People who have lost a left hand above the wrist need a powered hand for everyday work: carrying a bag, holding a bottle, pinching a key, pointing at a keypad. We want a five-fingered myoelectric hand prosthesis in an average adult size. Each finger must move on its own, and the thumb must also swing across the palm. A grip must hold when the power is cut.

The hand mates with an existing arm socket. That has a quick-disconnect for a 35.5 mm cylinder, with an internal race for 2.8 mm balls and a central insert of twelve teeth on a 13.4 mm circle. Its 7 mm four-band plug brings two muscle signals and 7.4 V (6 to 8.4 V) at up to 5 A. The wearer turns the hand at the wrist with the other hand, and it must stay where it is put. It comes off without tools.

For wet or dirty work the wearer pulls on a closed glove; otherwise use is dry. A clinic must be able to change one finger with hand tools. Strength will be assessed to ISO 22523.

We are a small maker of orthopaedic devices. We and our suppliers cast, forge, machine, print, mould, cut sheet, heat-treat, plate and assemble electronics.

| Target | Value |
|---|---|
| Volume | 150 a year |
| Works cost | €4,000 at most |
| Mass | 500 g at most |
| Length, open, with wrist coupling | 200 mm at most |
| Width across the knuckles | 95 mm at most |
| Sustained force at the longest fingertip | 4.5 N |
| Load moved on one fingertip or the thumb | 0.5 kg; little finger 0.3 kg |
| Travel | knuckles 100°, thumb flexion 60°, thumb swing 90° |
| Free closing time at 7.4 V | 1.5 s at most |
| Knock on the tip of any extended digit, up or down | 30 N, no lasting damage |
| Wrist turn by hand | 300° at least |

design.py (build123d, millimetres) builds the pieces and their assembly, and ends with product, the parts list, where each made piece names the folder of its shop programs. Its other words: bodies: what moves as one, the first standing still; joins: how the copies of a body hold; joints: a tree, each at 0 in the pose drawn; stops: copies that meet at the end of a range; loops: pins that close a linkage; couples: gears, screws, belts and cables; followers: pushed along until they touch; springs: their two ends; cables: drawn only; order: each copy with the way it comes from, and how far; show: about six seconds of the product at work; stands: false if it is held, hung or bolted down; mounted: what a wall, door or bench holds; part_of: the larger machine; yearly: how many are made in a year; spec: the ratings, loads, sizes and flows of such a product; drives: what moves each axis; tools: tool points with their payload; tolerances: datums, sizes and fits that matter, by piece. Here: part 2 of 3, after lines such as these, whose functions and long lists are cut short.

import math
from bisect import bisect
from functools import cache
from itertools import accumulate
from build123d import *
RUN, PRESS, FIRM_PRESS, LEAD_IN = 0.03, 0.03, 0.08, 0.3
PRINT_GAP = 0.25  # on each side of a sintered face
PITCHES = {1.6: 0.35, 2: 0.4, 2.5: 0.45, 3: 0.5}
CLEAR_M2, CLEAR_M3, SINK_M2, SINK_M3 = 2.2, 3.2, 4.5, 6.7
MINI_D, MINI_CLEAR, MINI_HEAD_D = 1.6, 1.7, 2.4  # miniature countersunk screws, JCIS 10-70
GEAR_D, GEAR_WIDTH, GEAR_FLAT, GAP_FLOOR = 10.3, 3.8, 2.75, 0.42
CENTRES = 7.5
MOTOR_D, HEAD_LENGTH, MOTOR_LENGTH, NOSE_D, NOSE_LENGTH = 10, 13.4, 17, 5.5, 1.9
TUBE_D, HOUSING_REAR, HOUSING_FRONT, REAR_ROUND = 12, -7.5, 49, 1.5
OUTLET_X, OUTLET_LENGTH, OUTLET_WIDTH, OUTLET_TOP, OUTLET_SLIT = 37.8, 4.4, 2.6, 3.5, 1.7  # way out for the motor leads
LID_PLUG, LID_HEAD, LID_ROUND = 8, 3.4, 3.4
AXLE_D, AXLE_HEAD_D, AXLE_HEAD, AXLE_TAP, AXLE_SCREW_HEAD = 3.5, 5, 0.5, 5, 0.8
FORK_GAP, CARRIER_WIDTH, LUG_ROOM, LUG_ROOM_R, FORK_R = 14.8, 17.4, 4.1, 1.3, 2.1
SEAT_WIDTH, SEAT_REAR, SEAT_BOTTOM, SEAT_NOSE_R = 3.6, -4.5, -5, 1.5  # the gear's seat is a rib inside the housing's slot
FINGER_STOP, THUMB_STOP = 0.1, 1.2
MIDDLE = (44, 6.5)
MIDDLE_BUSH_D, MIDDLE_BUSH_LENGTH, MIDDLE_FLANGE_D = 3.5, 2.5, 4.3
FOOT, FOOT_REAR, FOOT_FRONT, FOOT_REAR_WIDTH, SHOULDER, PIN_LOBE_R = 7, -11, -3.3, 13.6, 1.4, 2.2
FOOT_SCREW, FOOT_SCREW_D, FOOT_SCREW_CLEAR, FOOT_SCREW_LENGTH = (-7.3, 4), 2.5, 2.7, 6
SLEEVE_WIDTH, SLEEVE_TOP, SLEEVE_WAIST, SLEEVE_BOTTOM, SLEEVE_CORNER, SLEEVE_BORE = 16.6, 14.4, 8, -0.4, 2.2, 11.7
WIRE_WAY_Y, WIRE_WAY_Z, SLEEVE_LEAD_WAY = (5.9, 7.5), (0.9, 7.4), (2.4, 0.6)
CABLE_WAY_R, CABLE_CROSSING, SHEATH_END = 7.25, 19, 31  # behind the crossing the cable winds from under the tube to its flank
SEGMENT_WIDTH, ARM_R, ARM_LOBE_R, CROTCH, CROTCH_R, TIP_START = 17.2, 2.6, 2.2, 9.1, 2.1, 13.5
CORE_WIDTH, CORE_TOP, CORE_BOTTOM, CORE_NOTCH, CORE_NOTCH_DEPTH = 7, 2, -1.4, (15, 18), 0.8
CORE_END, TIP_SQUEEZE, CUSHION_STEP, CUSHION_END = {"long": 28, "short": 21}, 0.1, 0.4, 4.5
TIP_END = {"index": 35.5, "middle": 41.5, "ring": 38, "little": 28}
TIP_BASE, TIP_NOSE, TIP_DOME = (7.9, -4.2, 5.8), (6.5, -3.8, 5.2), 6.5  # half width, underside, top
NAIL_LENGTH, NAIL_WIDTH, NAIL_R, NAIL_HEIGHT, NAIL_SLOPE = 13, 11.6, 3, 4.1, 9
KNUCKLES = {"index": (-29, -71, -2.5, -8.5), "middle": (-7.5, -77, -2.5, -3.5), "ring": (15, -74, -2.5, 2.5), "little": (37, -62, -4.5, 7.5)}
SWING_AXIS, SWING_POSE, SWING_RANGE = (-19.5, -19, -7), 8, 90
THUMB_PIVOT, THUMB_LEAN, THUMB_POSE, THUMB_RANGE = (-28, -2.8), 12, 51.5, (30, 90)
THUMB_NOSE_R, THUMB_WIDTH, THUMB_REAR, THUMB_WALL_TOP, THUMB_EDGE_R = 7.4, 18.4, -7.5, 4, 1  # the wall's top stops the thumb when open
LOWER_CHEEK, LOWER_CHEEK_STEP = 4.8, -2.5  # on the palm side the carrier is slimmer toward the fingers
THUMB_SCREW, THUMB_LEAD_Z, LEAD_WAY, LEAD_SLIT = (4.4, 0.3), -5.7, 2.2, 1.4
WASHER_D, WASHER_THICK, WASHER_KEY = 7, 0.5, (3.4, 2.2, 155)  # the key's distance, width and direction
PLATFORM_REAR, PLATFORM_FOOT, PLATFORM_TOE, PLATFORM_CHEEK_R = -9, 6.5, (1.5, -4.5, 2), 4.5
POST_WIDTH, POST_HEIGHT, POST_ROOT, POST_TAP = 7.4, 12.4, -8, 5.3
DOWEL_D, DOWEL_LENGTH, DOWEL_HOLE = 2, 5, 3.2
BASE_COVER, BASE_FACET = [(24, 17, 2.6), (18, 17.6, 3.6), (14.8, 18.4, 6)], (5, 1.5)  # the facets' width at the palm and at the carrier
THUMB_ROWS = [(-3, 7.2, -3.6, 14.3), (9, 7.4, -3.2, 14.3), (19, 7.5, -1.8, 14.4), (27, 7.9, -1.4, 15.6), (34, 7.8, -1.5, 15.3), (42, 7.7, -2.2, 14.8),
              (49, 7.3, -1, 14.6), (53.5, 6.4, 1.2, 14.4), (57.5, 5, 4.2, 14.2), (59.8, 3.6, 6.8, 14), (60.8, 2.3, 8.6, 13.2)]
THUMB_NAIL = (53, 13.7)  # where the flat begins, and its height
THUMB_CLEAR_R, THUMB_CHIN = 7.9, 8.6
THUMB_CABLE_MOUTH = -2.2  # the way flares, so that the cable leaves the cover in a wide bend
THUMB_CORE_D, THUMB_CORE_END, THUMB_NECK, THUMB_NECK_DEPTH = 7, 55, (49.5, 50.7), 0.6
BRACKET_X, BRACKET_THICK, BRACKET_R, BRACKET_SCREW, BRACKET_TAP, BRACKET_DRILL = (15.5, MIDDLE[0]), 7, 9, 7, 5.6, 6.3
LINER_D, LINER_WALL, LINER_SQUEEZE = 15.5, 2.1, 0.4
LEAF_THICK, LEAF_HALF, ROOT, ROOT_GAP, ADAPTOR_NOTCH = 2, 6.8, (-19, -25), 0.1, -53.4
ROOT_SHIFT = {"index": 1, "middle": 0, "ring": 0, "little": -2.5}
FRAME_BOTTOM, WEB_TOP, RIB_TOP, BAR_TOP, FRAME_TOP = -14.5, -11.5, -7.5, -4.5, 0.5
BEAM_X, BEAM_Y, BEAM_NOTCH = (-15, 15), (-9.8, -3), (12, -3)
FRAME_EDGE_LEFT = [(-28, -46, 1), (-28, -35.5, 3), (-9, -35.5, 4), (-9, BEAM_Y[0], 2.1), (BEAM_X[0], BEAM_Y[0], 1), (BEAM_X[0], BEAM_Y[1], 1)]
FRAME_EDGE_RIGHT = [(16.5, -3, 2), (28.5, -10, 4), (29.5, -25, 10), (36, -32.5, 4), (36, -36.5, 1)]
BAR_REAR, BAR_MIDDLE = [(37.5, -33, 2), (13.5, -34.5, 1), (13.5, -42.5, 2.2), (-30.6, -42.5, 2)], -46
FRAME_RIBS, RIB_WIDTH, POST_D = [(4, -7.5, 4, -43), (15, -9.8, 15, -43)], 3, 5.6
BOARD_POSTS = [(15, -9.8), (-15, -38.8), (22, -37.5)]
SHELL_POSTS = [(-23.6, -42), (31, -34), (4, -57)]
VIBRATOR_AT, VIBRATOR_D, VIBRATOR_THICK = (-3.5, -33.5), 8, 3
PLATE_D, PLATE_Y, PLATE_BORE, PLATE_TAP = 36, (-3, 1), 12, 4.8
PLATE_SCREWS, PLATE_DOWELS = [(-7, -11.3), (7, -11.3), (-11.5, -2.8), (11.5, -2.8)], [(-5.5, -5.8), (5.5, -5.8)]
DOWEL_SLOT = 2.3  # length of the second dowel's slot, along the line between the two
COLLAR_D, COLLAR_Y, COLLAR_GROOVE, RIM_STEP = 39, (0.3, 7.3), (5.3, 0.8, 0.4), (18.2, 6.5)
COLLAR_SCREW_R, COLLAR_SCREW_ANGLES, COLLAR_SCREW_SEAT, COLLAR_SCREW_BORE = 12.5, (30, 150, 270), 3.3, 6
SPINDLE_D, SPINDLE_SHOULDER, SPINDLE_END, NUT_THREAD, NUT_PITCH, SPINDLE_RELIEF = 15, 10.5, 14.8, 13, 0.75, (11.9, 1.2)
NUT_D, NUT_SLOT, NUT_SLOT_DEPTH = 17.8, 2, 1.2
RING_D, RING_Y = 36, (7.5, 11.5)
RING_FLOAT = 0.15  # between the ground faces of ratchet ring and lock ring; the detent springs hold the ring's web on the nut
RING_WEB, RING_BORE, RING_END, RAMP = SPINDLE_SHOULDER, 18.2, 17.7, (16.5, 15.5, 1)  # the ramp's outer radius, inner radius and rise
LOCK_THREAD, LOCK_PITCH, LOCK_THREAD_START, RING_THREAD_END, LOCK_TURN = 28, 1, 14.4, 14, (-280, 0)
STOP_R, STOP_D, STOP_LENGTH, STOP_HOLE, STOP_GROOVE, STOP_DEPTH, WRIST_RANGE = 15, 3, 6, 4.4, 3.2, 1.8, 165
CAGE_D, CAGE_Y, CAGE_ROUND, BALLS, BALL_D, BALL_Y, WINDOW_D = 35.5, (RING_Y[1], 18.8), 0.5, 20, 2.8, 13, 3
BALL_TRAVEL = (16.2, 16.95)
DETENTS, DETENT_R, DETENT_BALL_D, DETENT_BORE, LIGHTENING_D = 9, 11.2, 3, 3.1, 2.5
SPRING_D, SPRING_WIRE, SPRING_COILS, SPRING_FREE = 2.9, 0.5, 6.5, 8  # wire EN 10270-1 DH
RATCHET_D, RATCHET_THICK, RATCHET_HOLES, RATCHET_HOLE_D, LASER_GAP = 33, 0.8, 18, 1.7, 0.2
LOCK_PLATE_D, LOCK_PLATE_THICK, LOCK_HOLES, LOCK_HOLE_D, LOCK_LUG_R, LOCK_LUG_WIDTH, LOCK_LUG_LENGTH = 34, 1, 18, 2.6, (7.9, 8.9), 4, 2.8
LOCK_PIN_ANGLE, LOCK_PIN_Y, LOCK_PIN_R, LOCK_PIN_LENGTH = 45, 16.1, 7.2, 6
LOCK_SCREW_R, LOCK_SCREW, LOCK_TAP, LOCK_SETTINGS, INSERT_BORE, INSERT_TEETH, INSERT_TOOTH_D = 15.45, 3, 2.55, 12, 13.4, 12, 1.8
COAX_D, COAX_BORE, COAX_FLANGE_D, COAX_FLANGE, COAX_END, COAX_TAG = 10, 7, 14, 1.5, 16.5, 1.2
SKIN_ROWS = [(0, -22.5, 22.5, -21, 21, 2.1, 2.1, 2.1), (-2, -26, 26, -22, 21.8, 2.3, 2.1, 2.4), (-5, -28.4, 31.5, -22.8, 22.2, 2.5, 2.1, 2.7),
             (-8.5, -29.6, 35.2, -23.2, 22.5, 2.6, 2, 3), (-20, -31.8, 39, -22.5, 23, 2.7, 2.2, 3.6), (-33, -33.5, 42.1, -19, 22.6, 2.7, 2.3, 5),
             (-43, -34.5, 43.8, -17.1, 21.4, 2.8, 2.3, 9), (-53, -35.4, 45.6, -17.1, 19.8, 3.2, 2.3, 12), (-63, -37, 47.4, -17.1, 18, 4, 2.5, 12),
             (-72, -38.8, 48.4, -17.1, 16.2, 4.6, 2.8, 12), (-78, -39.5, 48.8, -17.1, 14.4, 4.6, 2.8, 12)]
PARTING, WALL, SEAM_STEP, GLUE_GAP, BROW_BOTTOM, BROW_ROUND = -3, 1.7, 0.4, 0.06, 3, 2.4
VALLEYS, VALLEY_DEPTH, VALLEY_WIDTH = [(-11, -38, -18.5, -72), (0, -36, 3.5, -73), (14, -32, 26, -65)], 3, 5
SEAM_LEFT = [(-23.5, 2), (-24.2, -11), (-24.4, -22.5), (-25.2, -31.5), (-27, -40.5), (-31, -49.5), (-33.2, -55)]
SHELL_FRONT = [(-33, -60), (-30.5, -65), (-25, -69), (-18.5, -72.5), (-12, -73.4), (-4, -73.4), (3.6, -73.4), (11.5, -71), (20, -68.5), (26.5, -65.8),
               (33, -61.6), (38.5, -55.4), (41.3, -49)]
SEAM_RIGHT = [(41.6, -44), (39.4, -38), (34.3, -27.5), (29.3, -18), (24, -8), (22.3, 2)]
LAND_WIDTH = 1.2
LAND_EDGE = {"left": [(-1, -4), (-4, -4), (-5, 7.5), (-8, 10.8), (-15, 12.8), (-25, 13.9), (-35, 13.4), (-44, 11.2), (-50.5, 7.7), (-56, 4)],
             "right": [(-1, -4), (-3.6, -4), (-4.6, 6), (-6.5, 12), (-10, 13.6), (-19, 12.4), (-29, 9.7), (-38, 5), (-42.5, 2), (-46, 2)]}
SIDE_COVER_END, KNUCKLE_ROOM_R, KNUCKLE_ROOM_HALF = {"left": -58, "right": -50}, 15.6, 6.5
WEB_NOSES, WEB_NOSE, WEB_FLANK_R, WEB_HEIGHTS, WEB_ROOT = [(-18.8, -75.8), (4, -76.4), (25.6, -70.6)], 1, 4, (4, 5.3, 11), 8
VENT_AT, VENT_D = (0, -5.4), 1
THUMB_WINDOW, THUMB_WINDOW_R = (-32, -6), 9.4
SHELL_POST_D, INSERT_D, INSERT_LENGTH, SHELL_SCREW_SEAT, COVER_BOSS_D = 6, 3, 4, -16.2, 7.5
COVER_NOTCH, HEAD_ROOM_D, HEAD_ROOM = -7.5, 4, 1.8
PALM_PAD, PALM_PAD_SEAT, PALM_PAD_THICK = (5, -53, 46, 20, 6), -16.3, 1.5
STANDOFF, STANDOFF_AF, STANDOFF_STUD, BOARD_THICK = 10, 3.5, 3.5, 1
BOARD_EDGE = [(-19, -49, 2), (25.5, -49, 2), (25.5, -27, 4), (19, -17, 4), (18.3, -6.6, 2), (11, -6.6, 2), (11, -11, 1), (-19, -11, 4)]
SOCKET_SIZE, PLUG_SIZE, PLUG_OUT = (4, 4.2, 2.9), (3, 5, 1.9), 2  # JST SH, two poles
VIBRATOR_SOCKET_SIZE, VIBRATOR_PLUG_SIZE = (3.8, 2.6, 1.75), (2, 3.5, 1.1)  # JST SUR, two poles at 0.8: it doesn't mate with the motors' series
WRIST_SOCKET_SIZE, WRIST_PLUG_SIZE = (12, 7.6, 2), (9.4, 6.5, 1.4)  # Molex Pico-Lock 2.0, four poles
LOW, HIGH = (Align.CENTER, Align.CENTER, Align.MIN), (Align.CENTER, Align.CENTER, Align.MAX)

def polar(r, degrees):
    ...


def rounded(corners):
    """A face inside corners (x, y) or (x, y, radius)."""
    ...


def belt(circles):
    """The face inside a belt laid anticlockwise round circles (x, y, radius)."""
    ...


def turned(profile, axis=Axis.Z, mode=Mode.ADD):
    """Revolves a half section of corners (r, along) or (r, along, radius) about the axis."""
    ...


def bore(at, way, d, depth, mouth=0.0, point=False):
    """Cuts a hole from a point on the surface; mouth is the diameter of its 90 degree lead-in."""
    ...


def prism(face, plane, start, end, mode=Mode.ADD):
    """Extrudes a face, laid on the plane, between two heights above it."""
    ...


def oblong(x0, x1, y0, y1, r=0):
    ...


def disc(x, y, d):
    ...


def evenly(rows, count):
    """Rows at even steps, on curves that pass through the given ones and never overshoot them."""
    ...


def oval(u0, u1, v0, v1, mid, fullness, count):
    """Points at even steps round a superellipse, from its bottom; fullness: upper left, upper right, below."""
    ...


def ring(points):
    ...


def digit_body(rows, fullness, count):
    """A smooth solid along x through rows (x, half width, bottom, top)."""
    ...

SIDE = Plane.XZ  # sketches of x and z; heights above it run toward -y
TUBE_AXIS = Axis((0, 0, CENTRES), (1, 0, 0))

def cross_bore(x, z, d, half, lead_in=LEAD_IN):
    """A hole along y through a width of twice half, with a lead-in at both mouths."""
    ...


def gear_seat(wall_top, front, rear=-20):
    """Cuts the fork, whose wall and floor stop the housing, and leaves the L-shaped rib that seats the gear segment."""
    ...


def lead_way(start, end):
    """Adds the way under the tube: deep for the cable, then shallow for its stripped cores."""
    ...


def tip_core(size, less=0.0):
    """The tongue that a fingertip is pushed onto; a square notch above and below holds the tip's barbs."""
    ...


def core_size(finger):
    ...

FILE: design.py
@cache
def tip_outside(finger):
    end, (half, bottom, top) = TIP_END[finger], TIP_NOSE
    mid = (bottom + top) / 2
    dome = [(end - TIP_DOME * (1 - (1 - f ** 2.4) ** (1 / 2.4)), half * f, mid + (bottom - mid) * f, mid + (top - mid) * f)
            for f in (0.97, 0.9, 0.75, 0.55, 0.3)]
    with BuildPart() as tip:
        add(digit_body([(TIP_START, *TIP_BASE), (end - TIP_DOME, *TIP_NOSE), *dome], 2.9, 18))
        nail = Plane((end - NAIL_LENGTH, 0, NAIL_HEIGHT)).rotated((0, NAIL_SLOPE, 0))
        prism(oblong(0, 2 * NAIL_LENGTH, -NAIL_WIDTH / 2, NAIL_WIDTH / 2, NAIL_R), nail, 0, 5, Mode.SUBTRACT)
    return tip.part


@cache
def tip_socket(finger):
    """A tight socket for the tongue, and an air cushion ahead of it that lets the pad give."""
    half, end = CORE_WIDTH / 2 - CUSHION_STEP, TIP_END[finger] - CUSHION_END
    with BuildPart() as socket:
        add(tip_core(core_size(finger), TIP_SQUEEZE))
        prism(oblong(CORE_END[core_size(finger)] - 2, end, CORE_BOTTOM + CUSHION_STEP, CORE_TOP - CUSHION_STEP, 1), SIDE, -half, half)
    return socket.part


def fingertip(finger):
    with BuildPart() as tip:
        add(tip_outside(finger))
        add(tip_socket(finger), mode=Mode.SUBTRACT)
    return tip.part


def make_index_tip():
    return fingertip("index")


def make_middle_tip():
    return fingertip("middle")


def make_ring_tip():
    return fingertip("ring")


def make_little_tip():
    return fingertip("little")


# ---------------------------------------------------------------- thumb

# The thumb's drive frame, as it lies on the swing platform
ON_PLATFORM = Plane((*THUMB_PIVOT, 0), x_dir=(*polar(-1, THUMB_LEAN), 0), z_dir=(*polar(1, THUMB_LEAN + 90), 0))
WASHER_SEAT = CARRIER_WIDTH / 2 - WASHER_THICK


def keyed_disc(play):
    with BuildSketch(mode=Mode.PRIVATE) as outline:
        Circle(WASHER_D / 2 + play)
        with Locations(polar(WASHER_KEY[0], WASHER_KEY[2])):
            Circle(WASHER_KEY[1] / 2 + play)
    return outline.sketch.face()


def thumb_cheek(inner):
    r = THUMB_NOSE_R
    return rounded([(THUMB_REAR, -inner), (r, -inner, inner), (r, r, r), (THUMB_REAR, r)])


@cache
def make_thumb_carrier():
    half, r = THUMB_WIDTH / 2, THUMB_NOSE_R
    with BuildPart() as carrier:
        prism(thumb_cheek(r), SIDE, -half, -LOWER_CHEEK_STEP)
        prism(thumb_cheek(LOWER_CHEEK), SIDE, -LOWER_CHEEK_STEP, half)
        fillet([e for e in carrier.edges() if abs(abs(e.center().Y) - half) < 0.01 and e.center().X > THUMB_REAR + 0.01], THUMB_EDGE_R)
        gear_seat(THUMB_WALL_TOP, THUMB_STOP)
        prism(keyed_disc(0.15), SIDE, -half, -WASHER_SEAT, Mode.SUBTRACT)
        bore((0, -half, 0), (0, 1, 0), AXLE_HEAD_D + 0.5, half - CARRIER_WIDTH / 2)
        bore((0, WASHER_SEAT, 0), (0, -1, 0), AXLE_D, half, AXLE_D + 2 * LEAD_IN)
        bore((0, -CARRIER_WIDTH / 2, 0), (0, 1, 0), AXLE_D, half, AXLE_D + 2 * LEAD_IN)
        for side in (-1, 1):
            bore((-LUG_ROOM, side * THUMB_SCREW[0], THUMB_SCREW[1]), (-1, 0, 0), CLEAR_M2, -THUMB_REAR, SINK_M2)
            bore((-LUG_ROOM, side * THUMB_SCREW[0], THUMB_SCREW[1]), (1, 0, 0), SINK_M2, LUG_ROOM_R)
        bore((THUMB_REAR, 0, THUMB_SCREW[1]), (1, 0, 0), DOWEL_D, -THUMB_REAR, DOWEL_D + 2 * LEAD_IN)
        # An open groove under the seat guides the thumb's cable, and the seat's round nose keeps it off the teeth
        prism(oblong(-20, GEAR_FLAT, -SEAT_WIDTH / 2, SEAT_WIDTH / 2), Plane.XY, -20, SEAT_BOTTOM, Mode.SUBTRACT)
    return carrier.part


@cache
def make_keyed_washer():
    with BuildPart() as washer:
        prism(keyed_disc(0), Plane.XY, 0, WASHER_THICK)
        Hole(AXLE_D / 2 + 0.1)
    return washer.part


def post_outline(play=0.0):
    """The platform's post, in x and z of the thumb's drive frame."""
    return oblong(-21.5, THUMB_REAR + play, THUMB_SCREW[1] - POST_WIDTH / 2 - play, THUMB_SCREW[1] + POST_WIDTH / 2 + play)


POST_PLANE = Plane(ON_PLATFORM.origin, x_dir=ON_PLATFORM.x_dir, z_dir=-ON_PLATFORM.y_dir)


@cache
def make_swing_platform():
    half = CARRIER_WIDTH / 2
    with BuildPart() as platform:
        prism(post_outline(), POST_PLANE, -POST_HEIGHT / 2, POST_HEIGHT / 2)
        prism(oblong(POST_ROOT, 0, -half, half), Plane.XY, -10, 10, Mode.SUBTRACT)
        prism(belt([(PLATFORM_REAR, -PLATFORM_FOOT, 0), PLATFORM_TOE, (0, 0, PLATFORM_CHEEK_R), (POST_ROOT, POST_HEIGHT / 2, 0),
                    (PLATFORM_REAR, POST_HEIGHT / 2, 0)]), SIDE, -half, half)
        gear_seat(SHOULDER, THUMB_STOP, POST_ROOT)
        cross_bore(0, 0, AXLE_D, half)
        for y in (-THUMB_SCREW[0], THUMB_SCREW[0]):
            at = ON_PLATFORM.from_local_coords((THUMB_REAR, y, THUMB_SCREW[1]))
            bore(at, -ON_PLATFORM.x_dir, 2, POST_TAP)
            bore(at, -ON_PLATFORM.x_dir, 2 - PITCHES[2], POST_TAP + 1.2, point=True)
        bore(ON_PLATFORM.from_local_coords((THUMB_REAR, 0, THUMB_SCREW[1])), -ON_PLATFORM.x_dir, DOWEL_D, DOWEL_HOLE, DOWEL_D + 2 * LEAD_IN,
             point=True)
    return platform.part


BASE_LEAD_OUT = (PLATFORM_REAR, -9.8, 0)


@cache
def make_thumb_base_cover():
    """Slides over the post, and is shut in between the platform's fork and the thumb carrier."""
    foot = Plane((PLATFORM_REAR - PRINT_GAP, 0, 0), x_dir=(0, 1, 0), z_dir=(1, 0, 0))
    head = Plane(ON_PLATFORM.from_local_coords((THUMB_REAR - PRINT_GAP, 0, 0)), x_dir=ON_PLATFORM.z_dir, z_dir=-ON_PLATFORM.x_dir)
    between = Plane((foot.origin + head.origin) / 2, x_dir=foot.x_dir + head.x_dir, z_dir=foot.z_dir + head.z_dir)
    room = POST_HEIGHT / 2 + PRINT_GAP
    with BuildPart() as cover:
        add(Solid.make_loft([ring([plane.from_local_coords((-v, u)) for u, v in oval(-h / 2, h / 2, -w / 2, w / 2, 0, (2, n, BASE_COVER[-1][2]), 40)])
                             for plane, (w, h, n) in zip((foot, between, head), BASE_COVER)]))
        # A facet on each edge toward the wrist widens from the carrier to the palm
        (w, h, _), (head_w, head_h, _), (wide, narrow) = BASE_COVER[0], BASE_COVER[-1], BASE_FACET
        for side in (-1, 1):
            a, b = (foot.from_local_coords(p) for p in ((w / 2 - wide, side * h / 2), (w / 2, side * (h / 2 - wide))))
            c = head.from_local_coords((head_w / 2 - narrow, side * head_h / 2))
            split(bisect_by=Plane(a, z_dir=(b - a).cross(c - a) * side), keep=Keep.BOTTOM)
        prism(post_outline(PRINT_GAP), POST_PLANE, -room, room, Mode.SUBTRACT)
        prism(oblong(PLATFORM_REAR - 1.6, 0, -6, 7), Plane.XY, -room, room, Mode.SUBTRACT)
        # Channel for the thumb's cable, open to the post; it is laid in through the slit, with its plug on
        into = ON_PLATFORM.from_local_coords((THUMB_REAR + 1, 0, THUMB_LEAD_Z - 0.5))
        prism(rounded([(into.X, into.Y), (PLATFORM_REAR - 4.5, BASE_LEAD_OUT[1] + 1.3, 4), (PLATFORM_REAR + 1, BASE_LEAD_OUT[1] - 1.5),
                       (PLATFORM_REAR + 1, -2), (into.X, -3)]), Plane.XY, -LEAD_WAY / 2, LEAD_WAY / 2, Mode.SUBTRACT)
        prism(oblong(-30, 0, -20, -3), Plane.XY, -LEAD_SLIT / 2, LEAD_SLIT / 2, Mode.SUBTRACT)
    return cover.part


def core_nose(less=0.0):
    """The half section of the core ahead of the housing; the cover's bead snaps into its neck."""
    r, (start, end) = TUBE_D / 2 - 0.5 - less, THUMB_NECK
    return [(0, THUMB_CORE_END), (THUMB_CORE_D / 2 - 0.5 - less, THUMB_CORE_END, 1.5), (r, end + 0.5), (r, end), (r - THUMB_NECK_DEPTH, end),
            (r - THUMB_NECK_DEPTH, start), (r, start), (r, HOUSING_FRONT)]


@cache
def make_thumb_core():
    """Closes the thumb's motor seat and stiffens its tip."""
    r, rear = (MOTOR_D - RUN) / 2, HOUSING_FRONT - LID_PLUG
    with BuildPart() as core:
        turned([*core_nose(), (r, HOUSING_FRONT), (r, rear + 0.5), (r - 0.5, rear), (0, rear)], TUBE_AXIS)
        bore((MIDDLE[0], -TUBE_D / 2, MIDDLE[1]), (0, 1, 0), MIDDLE_BUSH_D, TUBE_D)
    return core.part


@cache
def thumb_outside():
    (x, z), end = THUMB_NAIL, THUMB_ROWS[-1][0] + 1
    with BuildPart() as body:
        add(digit_body(THUMB_ROWS, 2.3, 28))
        prism(rounded([(x - 2, z + 2), (x, z, 2), (end, z), (end, z + 2)]), SIDE, -10, 10, Mode.SUBTRACT)
    return body.part


@cache
def thumb_inside():
    """What the cover's core forms: room for the tube, the leads, the core's nose and the carrier."""
    with BuildPart() as room:
        turned([*core_nose((TUBE_D - SLEEVE_BORE) / 2), (SLEEVE_BORE / 2, HOUSING_FRONT), (SLEEVE_BORE / 2, -10), (0, -10)], TUBE_AXIS)
        lead_way(-10, OUTLET_X + 2)
        prism(rounded([(0, THUMB_CABLE_MOUTH), (THUMB_CHIN, THUMB_CABLE_MOUTH), (CABLE_CROSSING + 3, SLEEVE_LEAD_WAY[1] + 0.4),
                       (0, SLEEVE_LEAD_WAY[1] + 0.4)]), SIDE, -LEAD_SLIT / 2, LEAD_SLIT / 2)
        prism(rounded([(-10, -12), (THUMB_CHIN, -12), (THUMB_CHIN, THUMB_CLEAR_R + 0.4, THUMB_CLEAR_R), (-10, THUMB_CLEAR_R + 0.4)]), SIDE, -12, 12)
    return room.part


@cache
def make_thumb_cover():
    with BuildPart() as cover:
        add(thumb_outside())
        add(thumb_inside(), mode=Mode.SUBTRACT)
    return cover.part


BRACKET_FOOT = WEB_TOP - SWING_AXIS[2] - CENTRES


@cache
def make_swing_bracket():
    """Holds the swing drive's tube in a rubber liner, squeezed by a sixth; a spring pin through the far bracket takes thrust and twist.

    A knock on the thumb rocks the tube about that pin, and the near liner brings it back to the centre."""
    half = BRACKET_THICK / 2
    with BuildPart() as bracket:
        prism(rounded([(-BRACKET_R, BRACKET_FOOT), (BRACKET_R, BRACKET_FOOT), (BRACKET_R, BRACKET_R, BRACKET_R),
                       (-BRACKET_R, BRACKET_R, BRACKET_R)]), Plane.YZ, -half, half)
        bore((half, 0, 0), (-1, 0, 0), LINER_D, BRACKET_THICK, LINER_D + 1)
        bore((0, -BRACKET_R, MIDDLE[1] - CENTRES), (0, 1, 0), MIDDLE_BUSH_D, 2 * BRACKET_R)
        for y in (-BRACKET_SCREW, BRACKET_SCREW):
            bore((0, y, BRACKET_FOOT), (0, 0, 1), 2, BRACKET_TAP)
            bore((0, y, BRACKET_FOOT), (0, 0, 1), 2 - PITCHES[2], BRACKET_DRILL, point=True)
    return bracket.part


@cache
def make_bracket_liner():
    with BuildPart() as liner:
        Cylinder((LINER_D + LINER_SQUEEZE) / 2, BRACKET_THICK)
        Hole((LINER_D + LINER_SQUEEZE) / 2 - LINER_WALL)
        bore((CENTRES - MIDDLE[1], -LINER_D, 0), (0, 1, 0), MIDDLE_BUSH_D, 2 * LINER_D)
    return liner.part


# ---------------------------------------------------------------- palm

def knuckle_frame(finger):
    x, y, z, fan = KNUCKLES[finger]
    return Pos(x, y, z) * Rot(0, 0, fan - 90)


def under(finger, x, y):
    """Where a point of a finger's carrier lies in the palm's plan."""
    return tuple((knuckle_frame(finger) * Pos(x, y)).position)[:2]


def on_root(finger, x, y):
    return under(finger, x, y + ROOT_SHIFT[finger])


def leaf_top(finger):
    return KNUCKLES[finger][2] - FOOT


def foot_screws(*fingers):
    return [under(f, FOOT_SCREW[0], side * FOOT_SCREW[1]) for f in fingers for side in (-1, 1)]


def root_screws(*fingers):
    return [on_root(f, sum(ROOT) / 2, side * FOOT_SCREW[1]) for f in fingers for side in (-1, 1)]


LONG_FINGERS = ("index", "middle", "ring")


def knuckle_edge(*fingers):
    """The front edge under the knuckles, notched between the fingers."""
    corners = []
    for f, following in zip(fingers, (*fingers[1:], None)):
        corners += [(*under(f, FOOT_FRONT, y), 1) for y in (-LEAF_HALF, LEAF_HALF)]
        if following:
            corners.append((*[(a + b) / 2 for a, b in zip(under(f, COVER_NOTCH, LEAF_HALF), under(following, COVER_NOTCH, -LEAF_HALF))], 2.2))
    return corners


def frame_outline():
    """The web. The adaptors' rear edges lie against its front."""
    behind = lambda finger, side, r: (*on_root(finger, ROOT[1] - ROOT_GAP, side * LEAF_HALF), r)
    web = rounded([*FRAME_EDGE_RIGHT[:-1], (FRAME_EDGE_RIGHT[-1][0], -60), (FRAME_EDGE_LEFT[0][0], -60), *FRAME_EDGE_LEFT[1:]])
    return (web - rounded([behind("little", 1, 0), behind("little", -1.05, 2.1), behind("ring", 1, 2), behind("index", -1, 0), (-40, -70),
                           (50, -70)])).face()


def bar_outline():
    """The raised bar under which the adaptors' roots are screwed, with a tie to each of the two posts beside it."""
    bar = rounded([*((*on_root(f, ROOT[0], y), 2.2) for f in KNUCKLES for y in (-LEAF_HALF, LEAF_HALF)), *BAR_REAR])
    return (bar + [oblong(x - POST_D / 2, x + POST_D / 2, *sorted((y, BAR_MIDDLE))) for x, y in (BOARD_POSTS[1], SHELL_POSTS[2])]).face()


BRACKET_SCREWS = [(SWING_AXIS[0] + x, SWING_AXIS[1] + y) for x in BRACKET_X for y in (-BRACKET_SCREW, BRACKET_SCREW)]


@cache
def make_palm_frame():
    with BuildPart() as frame:
        prism(frame_outline(), Plane.XY, FRAME_BOTTOM, WEB_TOP)
        prism(bar_outline(), Plane.XY, leaf_top("index"), BAR_TOP)
        prism(bar_outline() & frame_outline(), Plane.XY, WEB_TOP, BAR_TOP)
        # The little finger's seat lies lower; its step runs beside the ring finger's leaf
        step = [(-50, 0), (ROOT[1] - 3, 0), (ROOT[1] - ROOT_GAP, LEAF_HALF + 1), (0, LEAF_HALF + 1), (0, 40), (-50, 40)]
        prism(bar_outline() & rounded([under("ring", *p) for p in step]), Plane.XY, leaf_top("little"), BAR_TOP)
        with BuildSketch(Plane.XY.offset(WEB_TOP)):
            for x0, y0, x1, y1 in FRAME_RIBS:
                SlotCenterPoint(((x0 + x1) / 2, (y0 + y1) / 2), (x1, y1), RIB_WIDTH)
        extrude(amount=RIB_TOP - WEB_TOP)
        # Beam for the wrist plate, with a notch for the wrist's leads
        prism(frame_outline() & oblong(BEAM_X[0] - 1, BEAM_X[1], BEAM_Y[0], 0), Plane.XY, WEB_TOP, FRAME_TOP)
        prism(oblong(-BEAM_NOTCH[0] / 2, BEAM_NOTCH[0] / 2, BEAM_Y[0] - 1, 0), Plane.XY, BEAM_NOTCH[1], FRAME_TOP, Mode.SUBTRACT)
        for x, y in BOARD_POSTS:
            prism(disc(x, y, POST_D), Plane.XY, WEB_TOP, FRAME_TOP)
            bore((x, y, FRAME_TOP), (0, 0, -1), 2, STANDOFF_STUD + 0.8)
            bore((x, y, FRAME_TOP), (0, 0, -1), 2 - PITCHES[2], STANDOFF_STUD + 2, point=True)
        for x, y in SHELL_POSTS:
            prism(disc(x, y, POST_D), Plane.XY, FRAME_BOTTOM, FRAME_TOP)
            bore((x, y, FRAME_TOP), (0, 0, -1), CLEAR_M2, FRAME_TOP - FRAME_BOTTOM)
        for x, y in root_screws(*KNUCKLES):
            bore((x, y, BAR_TOP), (0, 0, -1), FOOT_SCREW_D, BAR_TOP - WEB_TOP)
        for x, y in BRACKET_SCREWS:
            bore((x, y, FRAME_BOTTOM), (0, 0, 1), CLEAR_M2, WEB_TOP - FRAME_BOTTOM, SINK_M2)
        for x, z in PLATE_SCREWS:
            bore((x, BEAM_Y[1], z), (0, -1, 0), 3, PLATE_TAP)
            bore((x, BEAM_Y[1], z), (0, -1, 0), 3 - PITCHES[3], PLATE_TAP + 0.8, point=True)
        for x, z in PLATE_DOWELS:
            bore((x, BEAM_Y[1], z), (0, -1, 0), DOWEL_D, DOWEL_HOLE, DOWEL_D + 2 * LEAD_IN, point=True)
    return frame.part


def adaptor(*fingers):
    """Spring leaves that join the carriers to the frame. One springs back from a blow of 4 N m at its knuckle, either way:
    it gives 1.5 degrees, with 550 MPa in its free length and 950 MPa between the root's screw holes."""
    corners = []
    for f in fingers:
        for side, outer in ((-1, f == fingers[0]), (1, f == fingers[-1])):
            y = side * LEAF_HALF
            root = [(*on_root(f, ROOT[1], y), 2.2), (*on_root(f, ROOT[0], y), 5)] if outer else [(on_root(f, ROOT[0], y)[0], ADAPTOR_NOTCH, 2.5)]
            slant = [(*under(f, FOOT_REAR, y), 5)] if ROOT_SHIFT[f] else []
            corners += [*root[:2 if slant else 1], *slant, (*under(f, FOOT_FRONT, y), 1)][::-side]
    with BuildPart() as leaves:
        with BuildSketch():
            add(rounded(corners))
            with Locations(foot_screws(*fingers) + root_screws(*fingers)):
                Circle(FOOT_SCREW_CLEAR / 2, mode=Mode.SUBTRACT)
        extrude(amount=LEAF_THICK)
    return leaves.part


def make_three_finger_adaptor():
    return adaptor(*LONG_FINGERS)


def make_little_finger_adaptor():
    return adaptor("little")


def valley(x, y):
    """How far the back sinks between the knuckles."""
    depth = 0
    for x0, y0, x1, y1 in VALLEYS:
        along = max(0, (y - y0) / (y1 - y0))
        grown = min(1, along) ** 2 * (3 - 2 * min(1, along))
        depth += VALLEY_DEPTH * grown * math.exp(-((x - x0 - (x1 - x0) * along) / VALLEY_WIDTH) ** 2)
    return depth


@cache
def skin(inset):
    """The palm's outer shape, or that shape less a wall."""
    rows, sections = evenly(SKIN_ROWS, 26), []
    for k, (y, x0, x1, z0, z1, *fullness) in enumerate(rows):
        a, b = rows[max(k - 1, 0)], rows[min(k + 1, len(rows) - 1)]
        less = [inset * math.hypot(1, (b[i] - a[i]) / (b[0] - a[0])) for i in range(1, 5)]
        y -= inset * max(0, 1 - k / 5) * min(1, max(0, (inset - 0.5) / 1.2))
        points = oval(x0 + less[0], x1 - less[1], z0 + less[2], z1 - less[3], PARTING * min(1, -y / 12), fullness, 72)
        sections.append(ring([(x, y, z - valley(x, y) * (z > 0)) for x, z in points]))
    return Solid.make_loft(sections)


def curve(points):
    return Edge.make_spline([Vector(*p) for p in points])


def front_edge():
    return curve([SEAM_LEFT[-1], *SHELL_FRONT, SEAM_RIGHT[0]])


@cache
def shell_plan():
    return Face(Wire([curve(SEAM_LEFT), front_edge(), curve(SEAM_RIGHT), Edge.make_line(SEAM_RIGHT[-1], SEAM_LEFT[0])]))


def brow_rounding():
    """Rolls the shell's edge over the knuckles; the roll runs out toward both seams."""
    line, sections, up = front_edge(), [], Vector(0, 0, 1)
    on_skin = lambda p: max((hit for hit, _ in skin(0).faces().sort_by(SortBy.AREA)[-1].find_intersection_points(Axis(p, up))), key=lambda v: v.Z)
    for k in range(1, 32):
        out = (line % (k / 32)).rotate(Axis.Z, -90)
        corner, top = on_skin(line @ (k / 32)), on_skin(line @ (k / 32) - out * BROW_ROUND)
        lift = (out + up) * (0.2 + 0.7 * (k in (1, 31)))
        start, end = top + up * lift.Z, corner - up * BROW_ROUND + out * lift.Z
        arc = Edge.make_three_point_arc(start, corner + (top + corner - up * BROW_ROUND - corner * 2) * 0.24 + lift * 0.9 - (out + up) * 0.18, end)
        corners = [end, end + out * 2, corner + out * 3 + up * 5, start + up * 2, start]
        sections.append(Wire([arc, *(Edge.make_line(a, b) for a, b in zip(corners, corners[1:]))]))
    return Solid.make_loft(sections)


def brow():
    """What the wall along the knuckles takes from the shell's room."""
    line = front_edge()
    inner = [line @ (k / 16) + (line % (k / 16)).rotate(Axis.Z, 90) * (WALL + 0.3) for k in range(17)]
    corners = [inner[-1], Vector(60, inner[-1].Y), Vector(60, -90), Vector(-60, -90), Vector(-60, inner[0].Y), inner[0]]
    face = Face(Wire([Edge.make_spline(inner), *(Edge.make_line(a, b) for a, b in zip(corners, corners[1:]))]))
    return Solid.extrude(Pos(0, 0, BROW_BOTTOM) * face, (0, 0, 30))


def seam_land(side):
    """What the land along a seam takes from the shell's room."""
    edge, out = LAND_EDGE[side], -1 if side == "left" else 1
    with BuildPart(mode=Mode.PRIVATE) as land:
        prism(rounded([*edge, (edge[-1][0], 30), (edge[0][0], 30)]), Plane.YZ, *sorted((0, out * 60)))
        prism(Pos(-out * LAND_WIDTH, 0) * shell_plan(), Plane.XY, -30, 40, Mode.SUBTRACT)
    return land.part


def knuckle_web(x, y):
    """Adds the web that runs out from the shell's edge between two knuckles."""
    (bottom, nose, top), half = WEB_HEIGHTS, WEB_NOSE + WEB_FLANK_R
    with BuildPart(mode=Mode.PRIVATE) as web:
        prism(rounded([(y, bottom), (y + WEB_ROOT, bottom), (y + WEB_ROOT, top), (y, nose, 0.6)]), Plane.YZ, x - half, x + half)
        for side in (-1, 1):
            prism(oblong(*sorted((x + side * WEB_NOSE, x + side * 20)), y - 10, y + WEB_FLANK_R + 0.5, WEB_FLANK_R), Plane.XY, 0, 20, Mode.SUBTRACT)
    add(web.part)


def hollow(inset):
    """Starts a cover: the skin's wall, open at the wrist plate."""
    add(skin(inset))
    add(skin(inset + WALL), mode=Mode.SUBTRACT)
    wrist_opening()


def wrist_opening():
    bore((0, 1, 0), (0, -1, 0), PLATE_D + 1, 4.5)


def thumb_window():
    """Cuts what the thumb's base sweeps through."""
    x, _, z = SWING_AXIS
    r = THUMB_WINDOW_R
    prism(rounded([(x + r, z + r, r), (-60, z + r), (-60, -40), (x + r, -40)]), SIDE, -THUMB_WINDOW[1], -THUMB_WINDOW[0], Mode.SUBTRACT)

@cache
def make_back_shell():
    with BuildPart(mode=Mode.PRIVATE) as posts:
        for x, y in SHELL_POSTS:
            prism(disc(x, y, SHELL_POST_D), Plane.XY, FRAME_TOP, 30)
        add(skin(WALL / 2), mode=Mode.INTERSECT)
    with BuildPart(mode=Mode.PRIVATE) as room:
        add(skin(WALL))
        add(brow(), mode=Mode.SUBTRACT)
        for side in LAND_EDGE:
            add(seam_land(side), mode=Mode.SUBTRACT)
    with BuildPart() as shell:
        add(skin(0))
        prism(shell_plan(), Plane.XY, PARTING, 30, Mode.INTERSECT)
        add(brow_rounding(), mode=Mode.SUBTRACT)
        for x, y in WEB_NOSES:
            knuckle_web(x, y)
        add(room.part, mode=Mode.SUBTRACT)
        wrist_opening()
        prism(disc(*VENT_AT, VENT_D), Plane.XY, PLATE_D / 2, 30, Mode.SUBTRACT)
        add(posts.part)
        for finger in KNUCKLES:
            # Room for the rear end of each housing as it rises
            turned([(0, -KNUCKLE_ROOM_HALF), (KNUCKLE_ROOM_R, -KNUCKLE_ROOM_HALF, 6), (KNUCKLE_ROOM_R, KNUCKLE_ROOM_HALF, 6),
                    (0, KNUCKLE_ROOM_HALF)], Axis.Y.located(knuckle_frame(finger)), Mode.SUBTRACT)
        for x, y in SHELL_POSTS:
            bore((x, y, FRAME_TOP), (0, 0, 1), INSERT_D, INSERT_LENGTH + 1)
    return shell.part


def side_cover(side):
    x0, x1 = (-60, 0) if side == "left" else (0, 60)
    with BuildPart() as cover:
        hollow(SEAM_STEP)
        prism(oblong(x0, x1, SIDE_COVER_END[side], 5), Plane.XY, PARTING, 30, Mode.INTERSECT)
        prism(Pos(math.copysign(GLUE_GAP, x0 + x1), 0) * shell_plan(), Plane.XY, -30, 40, Mode.SUBTRACT)
        if side == "left":
            thumb_window()
    return cover.part


def make_thumb_side_cover():
    return side_cover("left")


def make_outer_side_cover():
    return side_cover("right")


def palm_pad_outline(play):
    x, y, w, h, r = PALM_PAD
    return oblong(x - w / 2 - play, x + w / 2 + play, y - h / 2 - play, y + h / 2 + play, r + play)


@cache
def make_palm_cover():
    front = [(x, y + 0.3, r) for x, y, r in knuckle_edge(*KNUCKLES)]
    front = [(front[0][0] - 2, front[0][1] + 0.3, 3), *front[1:-1], (front[-1][0] + 2, front[-1][1] + 0.3, 3)]
    left = [under("index", FOOT_REAR + 2, -LEAF_HALF), under("index", FOOT_REAR, -LEAF_HALF), *FRAME_EDGE_LEFT[:2]]
    right = [*FRAME_EDGE_RIGHT, *(under("little", x, LEAF_HALF) for x in (FOOT_REAR, FOOT_REAR + 4))]
    frame_room = rounded([*((c[0] - 0.6, c[1] + 0.5) for c in left), (0, left[-1][1] + 0.5), (0, 0), *((c[0] + 0.6, c[1] + 0.5) for c in right)])
    with BuildPart(mode=Mode.PRIVATE) as bosses:
        for x, y in SHELL_POSTS:
            prism(disc(x, y, COVER_BOSS_D), Plane.XY, -30, FRAME_BOTTOM)
        add(skin(SEAM_STEP + WALL / 2), mode=Mode.INTERSECT)
    with BuildPart() as cover:
        hollow(SEAM_STEP)
        prism(rounded([(-60, 5), (front[0][0], SIDE_COVER_END["left"]), *front, (front[-1][0] + 3, SIDE_COVER_END["right"]), (60, 5)]), Plane.XY,
              -30, PARTING, Mode.INTERSECT)
        thumb_window()
        # The side walls end behind the outer carriers
        prism(oblong(-60, 0, -90, SIDE_COVER_END["left"] + 0.5), Plane.XY, FRAME_BOTTOM - 0.1, 0, Mode.SUBTRACT)
        prism(oblong(0, 60, -90, SIDE_COVER_END["right"] + 2), Plane.XY, FRAME_BOTTOM - 0.1, 0, Mode.SUBTRACT)
        prism(frame_room, Plane.XY, FRAME_BOTTOM - 0.2, WEB_TOP + 0.25, Mode.SUBTRACT)
        # The heads of the little finger's screws dip into the floor
        for x, y in foot_screws("little") + root_screws("little"):
            bore((x, y, leaf_top("little") - LEAF_THICK), (0, 0, -1), HEAD_ROOM_D, HEAD_ROOM)
        add(bosses.part)
        prism(palm_pad_outline(0.2), Plane.XY, -30, PALM_PAD_SEAT, Mode.SUBTRACT)
        for x, y in SHELL_POSTS:
            bore((x, y, SHELL_SCREW_SEAT), (0, 0, 1), CLEAR_M2 + 0.2, 5, SINK_M2)
            bore((x, y, SHELL_SCREW_SEAT), (0, 0, -1), SINK_M2 + 0.3, 8)
    return cover.part


def make_palm_pad():
    with BuildPart() as pad:
        with BuildSketch():
            add(palm_pad_outline(0))
            with Locations(SHELL_POSTS[2]):
                Circle(SINK_M2 / 2 + 0.25, mode=Mode.SUBTRACT)
        extrude(amount=PALM_PAD_THICK)
    return pad.part


# ---------------------------------------------------------------- wrist: own z is the hand's y, own y points to the palm

def on_wrist(x, z):
    return x, -z


COLLAR_SCREWS = [on_wrist(*polar(COLLAR_SCREW_R, a)) for a in COLLAR_SCREW_ANGLES]
STOP_AT = on_wrist(0, STOP_R)


def make_wrist_plate():
    """One dowel places it on the frame. The other stands in a slot and only clocks it, so the distance between them may scatter."""
    (front, rear), r = PLATE_Y, (PLATE_D - RUN) / 2
    with BuildPart() as plate:
        turned([(0, front), (r, front), (r, rear - LEAD_IN), (r - LEAD_IN, rear), (0, rear)])
        bore((0, 0, rear), (0, 0, -1), PLATE_BORE, rear - front, PLATE_BORE + 1)
        for at in PLATE_SCREWS:
            bore((*on_wrist(*at), rear), (0, 0, -1), CLEAR_M3, rear - front, SINK_M3)
        bore((*on_wrist(*PLATE_DOWELS[0]), rear), (0, 0, -1), DOWEL_D, rear - front)
        with BuildSketch(Plane.XY.offset(front)):
            with Locations(on_wrist(*PLATE_DOWELS[1])):
                SlotOverall(DOWEL_SLOT, DOWEL_D + RUN)
        extrude(amount=rear - front, mode=Mode.SUBTRACT)
        for at in COLLAR_SCREWS:
            bore((*at, rear), (0, 0, -1), 3, rear - front)
    return plate.part


RATCHET_FACE = RING_Y[0] - RING_FLOAT
RATCHET_SEAT, LOCK_PLATE_SEAT = RATCHET_FACE - RATCHET_THICK, CAGE_Y[1] - LOCK_PLATE_THICK
DETENT_ANGLES = [LOCK_PIN_ANGLE + (k + 0.5) * 360 / DETENTS for k in range(DETENTS)]
LIGHTENING_ANGLES = [a + 180 / DETENTS for a in DETENT_ANGLES[:-1]]


def make_wrist_collar():
    (front, rear), (groove, groove_width, groove_depth), r = COLLAR_Y, COLLAR_GROOVE, COLLAR_D / 2
    spindle, (relief_d, relief), recess = (SPINDLE_D - 2 * RUN) / 2, SPINDLE_RELIEF, RATCHET_D / 2 + LASER_GAP
    with BuildPart() as collar:
        turned([(0, PLATE_Y[1]), (PLATE_D / 2, PLATE_Y[1]), (PLATE_D / 2, front), (r - LEAD_IN, front), (r, front + LEAD_IN),
                (r, groove), (r - groove_depth, groove), (r - groove_depth, groove + groove_width), (r, groove + groove_width), (r, rear - LEAD_IN),
                (r - LEAD_IN, rear), (recess, rear), (recess, RATCHET_SEAT), (spindle, RATCHET_SEAT), (spindle, SPINDLE_SHOULDER - LEAD_IN),
                (spindle - LEAD_IN, SPINDLE_SHOULDER), (relief_d / 2, SPINDLE_SHOULDER), (relief_d / 2, SPINDLE_SHOULDER + relief),
                (NUT_THREAD / 2, SPINDLE_SHOULDER + relief), (NUT_THREAD / 2, SPINDLE_END - 0.5), (NUT_THREAD / 2 - 0.5, SPINDLE_END), (0, SPINDLE_END)])
        bore((0, 0, PLATE_Y[1]), (0, 0, 1), COAX_FLANGE_D + 2 * LASER_GAP, COAX_FLANGE)
        bore((0, 0, PLATE_Y[1] + COAX_FLANGE), (0, 0, 1), COAX_D, SPINDLE_END, COAX_D + 2 * LEAD_IN)
        # The rim steps down on the thumb's side
        with BuildSketch(Plane.XY.offset(RIM_STEP[1])):
            Circle(r + 1)
            Circle(RIM_STEP[0], mode=Mode.SUBTRACT)
            add(oblong(-30, -1, -30, 30), mode=Mode.INTERSECT)
        extrude(amount=2, mode=Mode.SUBTRACT)
        for at in COLLAR_SCREWS:
            bore((*at, rear), (0, 0, -1), CLEAR_M3, rear)
            bore((*at, rear), (0, 0, -1), COLLAR_SCREW_BORE, rear - COLLAR_SCREW_SEAT)
        bore((*STOP_AT, rear), (0, 0, -1), STOP_D, STOP_HOLE + 0.5, point=True)
    return collar.part


def make_ratchet_ring():
    """Ground on both faces; it lies in the collar, keyed by the stop pin. The wrist clicks on from hole to hole at about 1.2 N m."""
    with BuildPart() as ratchet:
        with BuildSketch():
            Circle(RATCHET_D / 2)
            Circle(SPINDLE_D / 2 + LASER_GAP, mode=Mode.SUBTRACT)
            SlotCenterPoint(on_wrist(0, RATCHET_D / 2), STOP_AT, STOP_D + LASER_GAP, mode=Mode.SUBTRACT)
            with PolarLocations(DETENT_R, RATCHET_HOLES, DETENT_ANGLES[0]):
                Circle(RATCHET_HOLE_D / 2, mode=Mode.SUBTRACT)
        extrude(amount=RATCHET_THICK)
    return ratchet.part


STOP_SWEEP = WRIST_RANGE - math.degrees((STOP_GROOVE - STOP_D) / 2 / STOP_R)


def make_lock_ring():
    """The collar's stop pin runs in the groove of its face. Turned on past the stop, it screws into the cage, and its hard ramp drives the balls out."""
    (front, rear), (ramp_out, ramp_in, rise), r, rim = RING_Y, RAMP, RING_D / 2, LOCK_THREAD / 2
    with BuildPart() as lock:
        turned([(0, front), (r - LEAD_IN, front), (r, front + LEAD_IN), (r, rear - LEAD_IN), (r - LEAD_IN, rear), (ramp_out, rear),
                (ramp_in, rear + rise), (rim, rear + rise), (rim, RING_END - 0.6), (rim - 0.6, RING_END), (RING_BORE / 2, RING_END),
                (RING_BORE / 2, RING_WEB), (0, RING_WEB)])
        bore((0, 0, RING_WEB), (0, 0, -1), SPINDLE_D, 1, SPINDLE_D + 2 * LEAD_IN)
        bore((0, 0, front), (0, 0, 1), SPINDLE_D, RING_WEB - front, SPINDLE_D + 2 * LEAD_IN)
        with BuildSketch(Plane.XY.offset(front)):
            SlotArc(Edge.make_circle(STOP_R, start_angle=-90 - STOP_SWEEP, end_angle=STOP_SWEEP - 90), STOP_GROOVE)
        extrude(amount=STOP_DEPTH, mode=Mode.SUBTRACT)
        for angles, d in ((DETENT_ANGLES, DETENT_BORE), (LIGHTENING_ANGLES, LIGHTENING_D)):
            for a in angles:
                bore((*polar(DETENT_R, a), RING_END), (0, 0, -1), d, RING_END - front)
        bore((*polar(rim, LOCK_PIN_ANGLE), LOCK_PIN_Y), (*polar(-1, LOCK_PIN_ANGLE), 0), DOWEL_D, rim)
    return lock.part


BALL_ANGLES = [(k + 0.5) * 360 / BALLS for k in range(BALLS)]
LOCK_SCREWS = [polar(LOCK_SCREW_R, a) for a in (0, 90, 180, 270)]
# From the front: room for the ramp, then for the thread's run-out
CAGE_BORE = [(RAMP[0] + 0.1, CAGE_Y[0]), (RAMP[0] + 0.1, CAGE_Y[0] + RAMP[2] + 0.15), (LOCK_THREAD / 2 + 0.2, CAGE_Y[0] + RAMP[2] + 0.15),
             (LOCK_THREAD / 2 + 0.2, LOCK_THREAD_START)]


def make_ball_cage():
    """On the arm, each ball is wedged between ramp, pocket roof and race, with the faces of ring and cage apart. Its window is too narrow to let it out."""
    (front, rear), r, half, roof, recess = CAGE_Y, CAGE_D / 2, WINDOW_D / 2, BALL_Y + BALL_D / 2, LOCK_PLATE_D / 2 + LASER_GAP
    with BuildPart(mode=Mode.PRIVATE) as pocket:
        prism(rounded([(-half, front), (half, front), (half, roof, half), (-half, roof, half)]), Plane.YZ, *BALL_TRAVEL)
        for x in BALL_TRAVEL:
            turned([(0, front), (half, front), (half, roof, half), (0, roof)], Axis((x, 0, 0), (0, 0, 1)))
    with BuildPart() as cage:
        turned([*CAGE_BORE, (LOCK_THREAD / 2, LOCK_THREAD_START), (LOCK_THREAD / 2, LOCK_PLATE_SEAT), (recess, LOCK_PLATE_SEAT), (recess, rear),
                (r, rear, CAGE_ROUND), (r, front)])
        add([Rot(0, 0, a) * pocket.part for a in BALL_ANGLES], mode=Mode.SUBTRACT)
        for at in LOCK_SCREWS:
            bore((*at, LOCK_PLATE_SEAT), (0, 0, -1), MINI_D, LOCK_TAP)
            bore((*at, LOCK_PLATE_SEAT), (0, 0, -1), MINI_D - PITCHES[MINI_D], LOCK_TAP + 0.55, point=True)
    return cage.part


LOCK_DETENTS = [polar(DETENT_R, DETENT_ANGLES[0] + k * 360 / LOCK_HOLES) for k in range(LOCK_HOLES)]
LOCK_SCREW_HOLES = [polar(LOCK_SCREW_R, k * 360 / LOCK_SETTINGS) for k in range(LOCK_SETTINGS)]
INSERT_NOTCHES = [polar(INSERT_BORE / 2, k * 360 / INSERT_TEETH) for k in range(INSERT_TEETH)]


def make_lock_plate():
    """Its teeth keep the cage from turning in the socket. All nine detents drop into its holes at every 20 degrees, 0.06 of the balls' travel,
    and hold the lock at 3.4 N m on the arm. Its lug ends the unlocking turn; the ring of screw holes lets it be set from where the lock screws home."""
    (lug_in, lug_out), pin = LOCK_LUG_R, (DOWEL_D + FIRM_PRESS) / 2
    with BuildPart() as plate:
        with BuildSketch():
            Circle(LOCK_PLATE_D / 2)
            Circle(INSERT_BORE / 2, mode=Mode.SUBTRACT)
            for places, d in ((INSERT_NOTCHES, INSERT_TOOTH_D), (LOCK_DETENTS, LOCK_HOLE_D)):
                with Locations(places):
                    Circle(d / 2, mode=Mode.SUBTRACT)
        extrude(amount=LOCK_PLATE_THICK)
        with BuildSketch(Plane.XY.rotated((0, 0, LOCK_PIN_ANGLE + LOCK_TURN[0]))):
            Circle(lug_out)
            Circle(lug_in, mode=Mode.SUBTRACT)
            add(oblong(0, lug_out, -pin - LOCK_LUG_WIDTH, -pin), mode=Mode.INTERSECT)
        extrude(amount=-LOCK_LUG_LENGTH)
        for at in LOCK_SCREW_HOLES:
            bore((*at, LOCK_PLATE_THICK), (0, 0, -1), MINI_CLEAR, LOCK_PLATE_THICK, MINI_HEAD_D)
    return plate.part


def make_ring_nut():
    """Tightened on the spindle's shoulder, which leaves the lock ring its end float."""
    r, front = NUT_D / 2, SPINDLE_SHOULDER
    with BuildPart() as nut:
        turned([(0, front), (r - LEAD_IN, front), (r, front + LEAD_IN), (r, SPINDLE_END - LEAD_IN), (r - LEAD_IN, SPINDLE_END), (0, SPINDLE_END)])
        bore((0, 0, SPINDLE_END), (0, 0, -1), NUT_THREAD, SPINDLE_END)
        with Locations((0, 0, SPINDLE_END)):
            Box(NUT_D + 1, NUT_SLOT, NUT_SLOT_DEPTH, align=HIGH, mode=Mode.SUBTRACT)
    return nut.part


COAX_TAGS = [(x, 0) for x in (-3, -1, 1, 3)]


def make_coaxial_socket():
    """Takes the arm socket's four-band plug: plus, minus and two muscle signals. Its flange is shut in between plate and collar."""
    r, front = (COAX_D - 2 * RUN) / 2, PLATE_Y[1]
    with BuildPart() as socket:
        turned([(0, front), (COAX_FLANGE_D / 2, front), (COAX_FLANGE_D / 2, front + COAX_FLANGE), (r, front + COAX_FLANGE), (r, COAX_END - LEAD_IN),
                (r - LEAD_IN, COAX_END), (0, COAX_END)])
        bore((0, 0, COAX_END), (0, 0, -1), COAX_BORE, 11.5, COAX_BORE + 1.5)
        for k in range(len(COAX_TAGS)):
            turned([(COAX_BORE / 2 + 0.1, 6 + 2.2 * k), (COAX_BORE / 2 - 0.2, 6.3 + 2.2 * k), (COAX_BORE / 2 - 0.2, 6.9 + 2.2 * k),
                    (COAX_BORE / 2 + 0.1, 7.2 + 2.2 * k)])
        with Locations([(x, y, front) for x, y in COAX_TAGS]):
            Cylinder(0.45, COAX_TAG, align=HIGH)
    return socket.part


def seated(hole_d):
    """How far a detent ball's centre stands from the face of a hole that it lies in."""
    return math.sqrt(DETENT_BALL_D ** 2 - hole_d ** 2) / 2


DETENT_Y = (RATCHET_FACE + seated(RATCHET_HOLE_D), LOCK_PLATE_SEAT - seated(LOCK_HOLE_D))
SPRING_Y = (DETENT_Y[0] + seated(SPRING_D - 2 * SPRING_WIRE), DETENT_Y[1] - seated(SPRING_D - 2 * SPRING_WIRE))


def make_detent_spring():
    with BuildPart() as spring:
        Cylinder(SPRING_D / 2, SPRING_Y[1] - SPRING_Y[0], align=LOW)
        Hole(SPRING_D / 2 - SPRING_WIRE)
    return spring.part


def make_ball(d):
    with BuildPart() as ball:
        Sphere(d / 2)
    return ball.part


# ---------------------------------------------------------------- electrics and standard parts

def make_control_board():
    with BuildPart() as board:
        with BuildSketch():
            add(rounded(BOARD_EDGE))
            with Locations(BOARD_POSTS):
                Circle(CLEAR_M2 / 2, mode=Mode.SUBTRACT)
        extrude(amount=BOARD_THICK)
    return board.part


def socket_body(size, plug):
    """A side-entry socket with its mouth toward -y; a rib keys the plug."""
    with BuildPart() as socket:
        Box(*size, align=LOW)
        with Locations((0, -size[1] / 2 - PLUG_OUT + plug[1] / 2, size[2] / 2)):
            Box(*plug, mode=Mode.SUBTRACT)
        with Locations((plug[0] / 2 - 0.2, 0, (size[2] - plug[2]) / 2)):
            Box(0.4, size[1], 0.4, align=LOW)
    return socket.part


def plug_body(size, plug):
    with BuildPart() as body:
        with Locations((0, -size[1] / 2 - PLUG_OUT + plug[1] / 2, size[2] / 2)):
            Box(plug[0] + PRESS, plug[1], plug[2] + PRESS)
        with Locations((0, -size[1] / 2 - PLUG_OUT + 0.4, size[2] / 2)):
            Box(plug[0] + 1.4, 0.8, plug[2])
        with Locations((plug[0] / 2, 0, (size[2] - plug[2]) / 2)):
            Box(0.9, size[1] + 0.2, 0.9, mode=Mode.SUBTRACT)
    return body.part


def make_motor_socket():
    return socket_body(SOCKET_SIZE, PLUG_SIZE)


def make_motor_plug():
    return plug_body(SOCKET_SIZE, PLUG_SIZE)


def make_vibrator_socket():
    return socket_body(VIBRATOR_SOCKET_SIZE, VIBRATOR_PLUG_SIZE)


def make_vibrator_plug():
    return plug_body(VIBRATOR_SOCKET_SIZE, VIBRATOR_PLUG_SIZE)


def make_wrist_socket():
    return socket_body(WRIST_SOCKET_SIZE, WRIST_PLUG_SIZE)


def make_wrist_plug():
    return plug_body(WRIST_SOCKET_SIZE, WRIST_PLUG_SIZE)


def make_vibration_motor():
    with BuildPart() as motor:
        turned([(0, 0), (VIBRATOR_D / 2, 0), (VIBRATOR_D / 2, VIBRATOR_THICK, 0.4), (0, VIBRATOR_THICK)])
        with Locations((0, -VIBRATOR_D / 2, 0.4)):
            Box(2.6, 2.4, 1, align=LOW)
    return motor.part


def make_lead_sleeve(d, inside, length):
    """Lines a hole in metal, so that the leads don't chafe."""
    with BuildPart() as sleeve:
        Cylinder(d / 2, length, align=LOW)
        Hole(inside / 2)
    return sleeve.part


def make_standoff():
    with BuildPart() as standoff:
        with BuildSketch():
            RegularPolygon(STANDOFF_AF / 2, 6, major_radius=False)
        extrude(amount=STANDOFF)
        Cylinder(1, STANDOFF_STUD, align=HIGH)
        bore((0, 0, STANDOFF), (0, 0, -1), 2, 5)
    return standoff.part


def make_insert():
    with BuildPart() as insert:
        Cylinder(INSERT_D / 2, INSERT_LENGTH, align=HIGH)
        Hole(1)
    return insert.part


def hex_socket(across, top, depth):
    with BuildSketch(mode=Mode.PRIVATE) as key:
        RegularPolygon(across / 2, 6, major_radius=False)
    prism(key.sketch.face(), Plane.XY, top - depth, top, Mode.SUBTRACT)


def shank(d, length):
    return [(0, -length), (0.38 * d, -length), (d / 2, 0.12 * d - length)]


@cache
def make_countersunk_screw(d, length):
    with BuildPart() as screw:
        turned([*shank(d, length), (d / 2, -0.62 * d), (1.12 * d, 0), (0, 0)])
        hex_socket(0.65 * d, 0, 0.44 * d)
    return screw.part


@cache
def make_cap_screw(d, length, head_d):
    with BuildPart() as screw:
        turned([*shank(d, length), (d / 2, 0), (head_d / 2, 0), (head_d / 2, 0.9 * d), (0.46 * head_d, d), (0, d)])
        hex_socket(0.8 * d, d, 0.55 * d)
    return screw.part


@cache
def make_button_screw(d, length):
    with BuildPart() as screw:
        turned([*shank(d, length), (d / 2, 0), (0.94 * d, 0), (0.94 * d, 0.15 * d), (0.6 * d, 0.56 * d, 0.5 * d), (0, 0.56 * d)])
        hex_socket(0.6 * d, 0.56 * d, 0.36 * d)
    return screw.part


def six_lobes(d, top, depth):
    """The recess of a screw of that size."""
    with BuildSketch(mode=Mode.PRIVATE) as key:
        Circle(0.43 * d)
        with PolarLocations(0.47 * d, 6):
            Circle(0.16 * d, mode=Mode.SUBTRACT)
    prism(key.sketch.face(), Plane.XY, top - depth, top, Mode.SUBTRACT)


@cache
def make_wafer_screw(d, length, head_d, head):
    """In an axle it seats on the axle's end, so the fork isn't squeezed."""
    with BuildPart() as screw:
        turned([*shank(d, length), (d / 2, 0), (head_d / 2, 0), (head_d / 2, head, 0.4), (0, head)])
        six_lobes(d, head, head - 0.1)
    return screw.part


@cache
def make_miniature_screw(length):
    with BuildPart() as screw:
        turned([*shank(MINI_D, length), (MINI_D / 2, (MINI_D - MINI_HEAD_D) / 2), (MINI_HEAD_D / 2, 0), (0, 0)])
        six_lobes(MINI_D, 0, 0.4)
    return screw.part
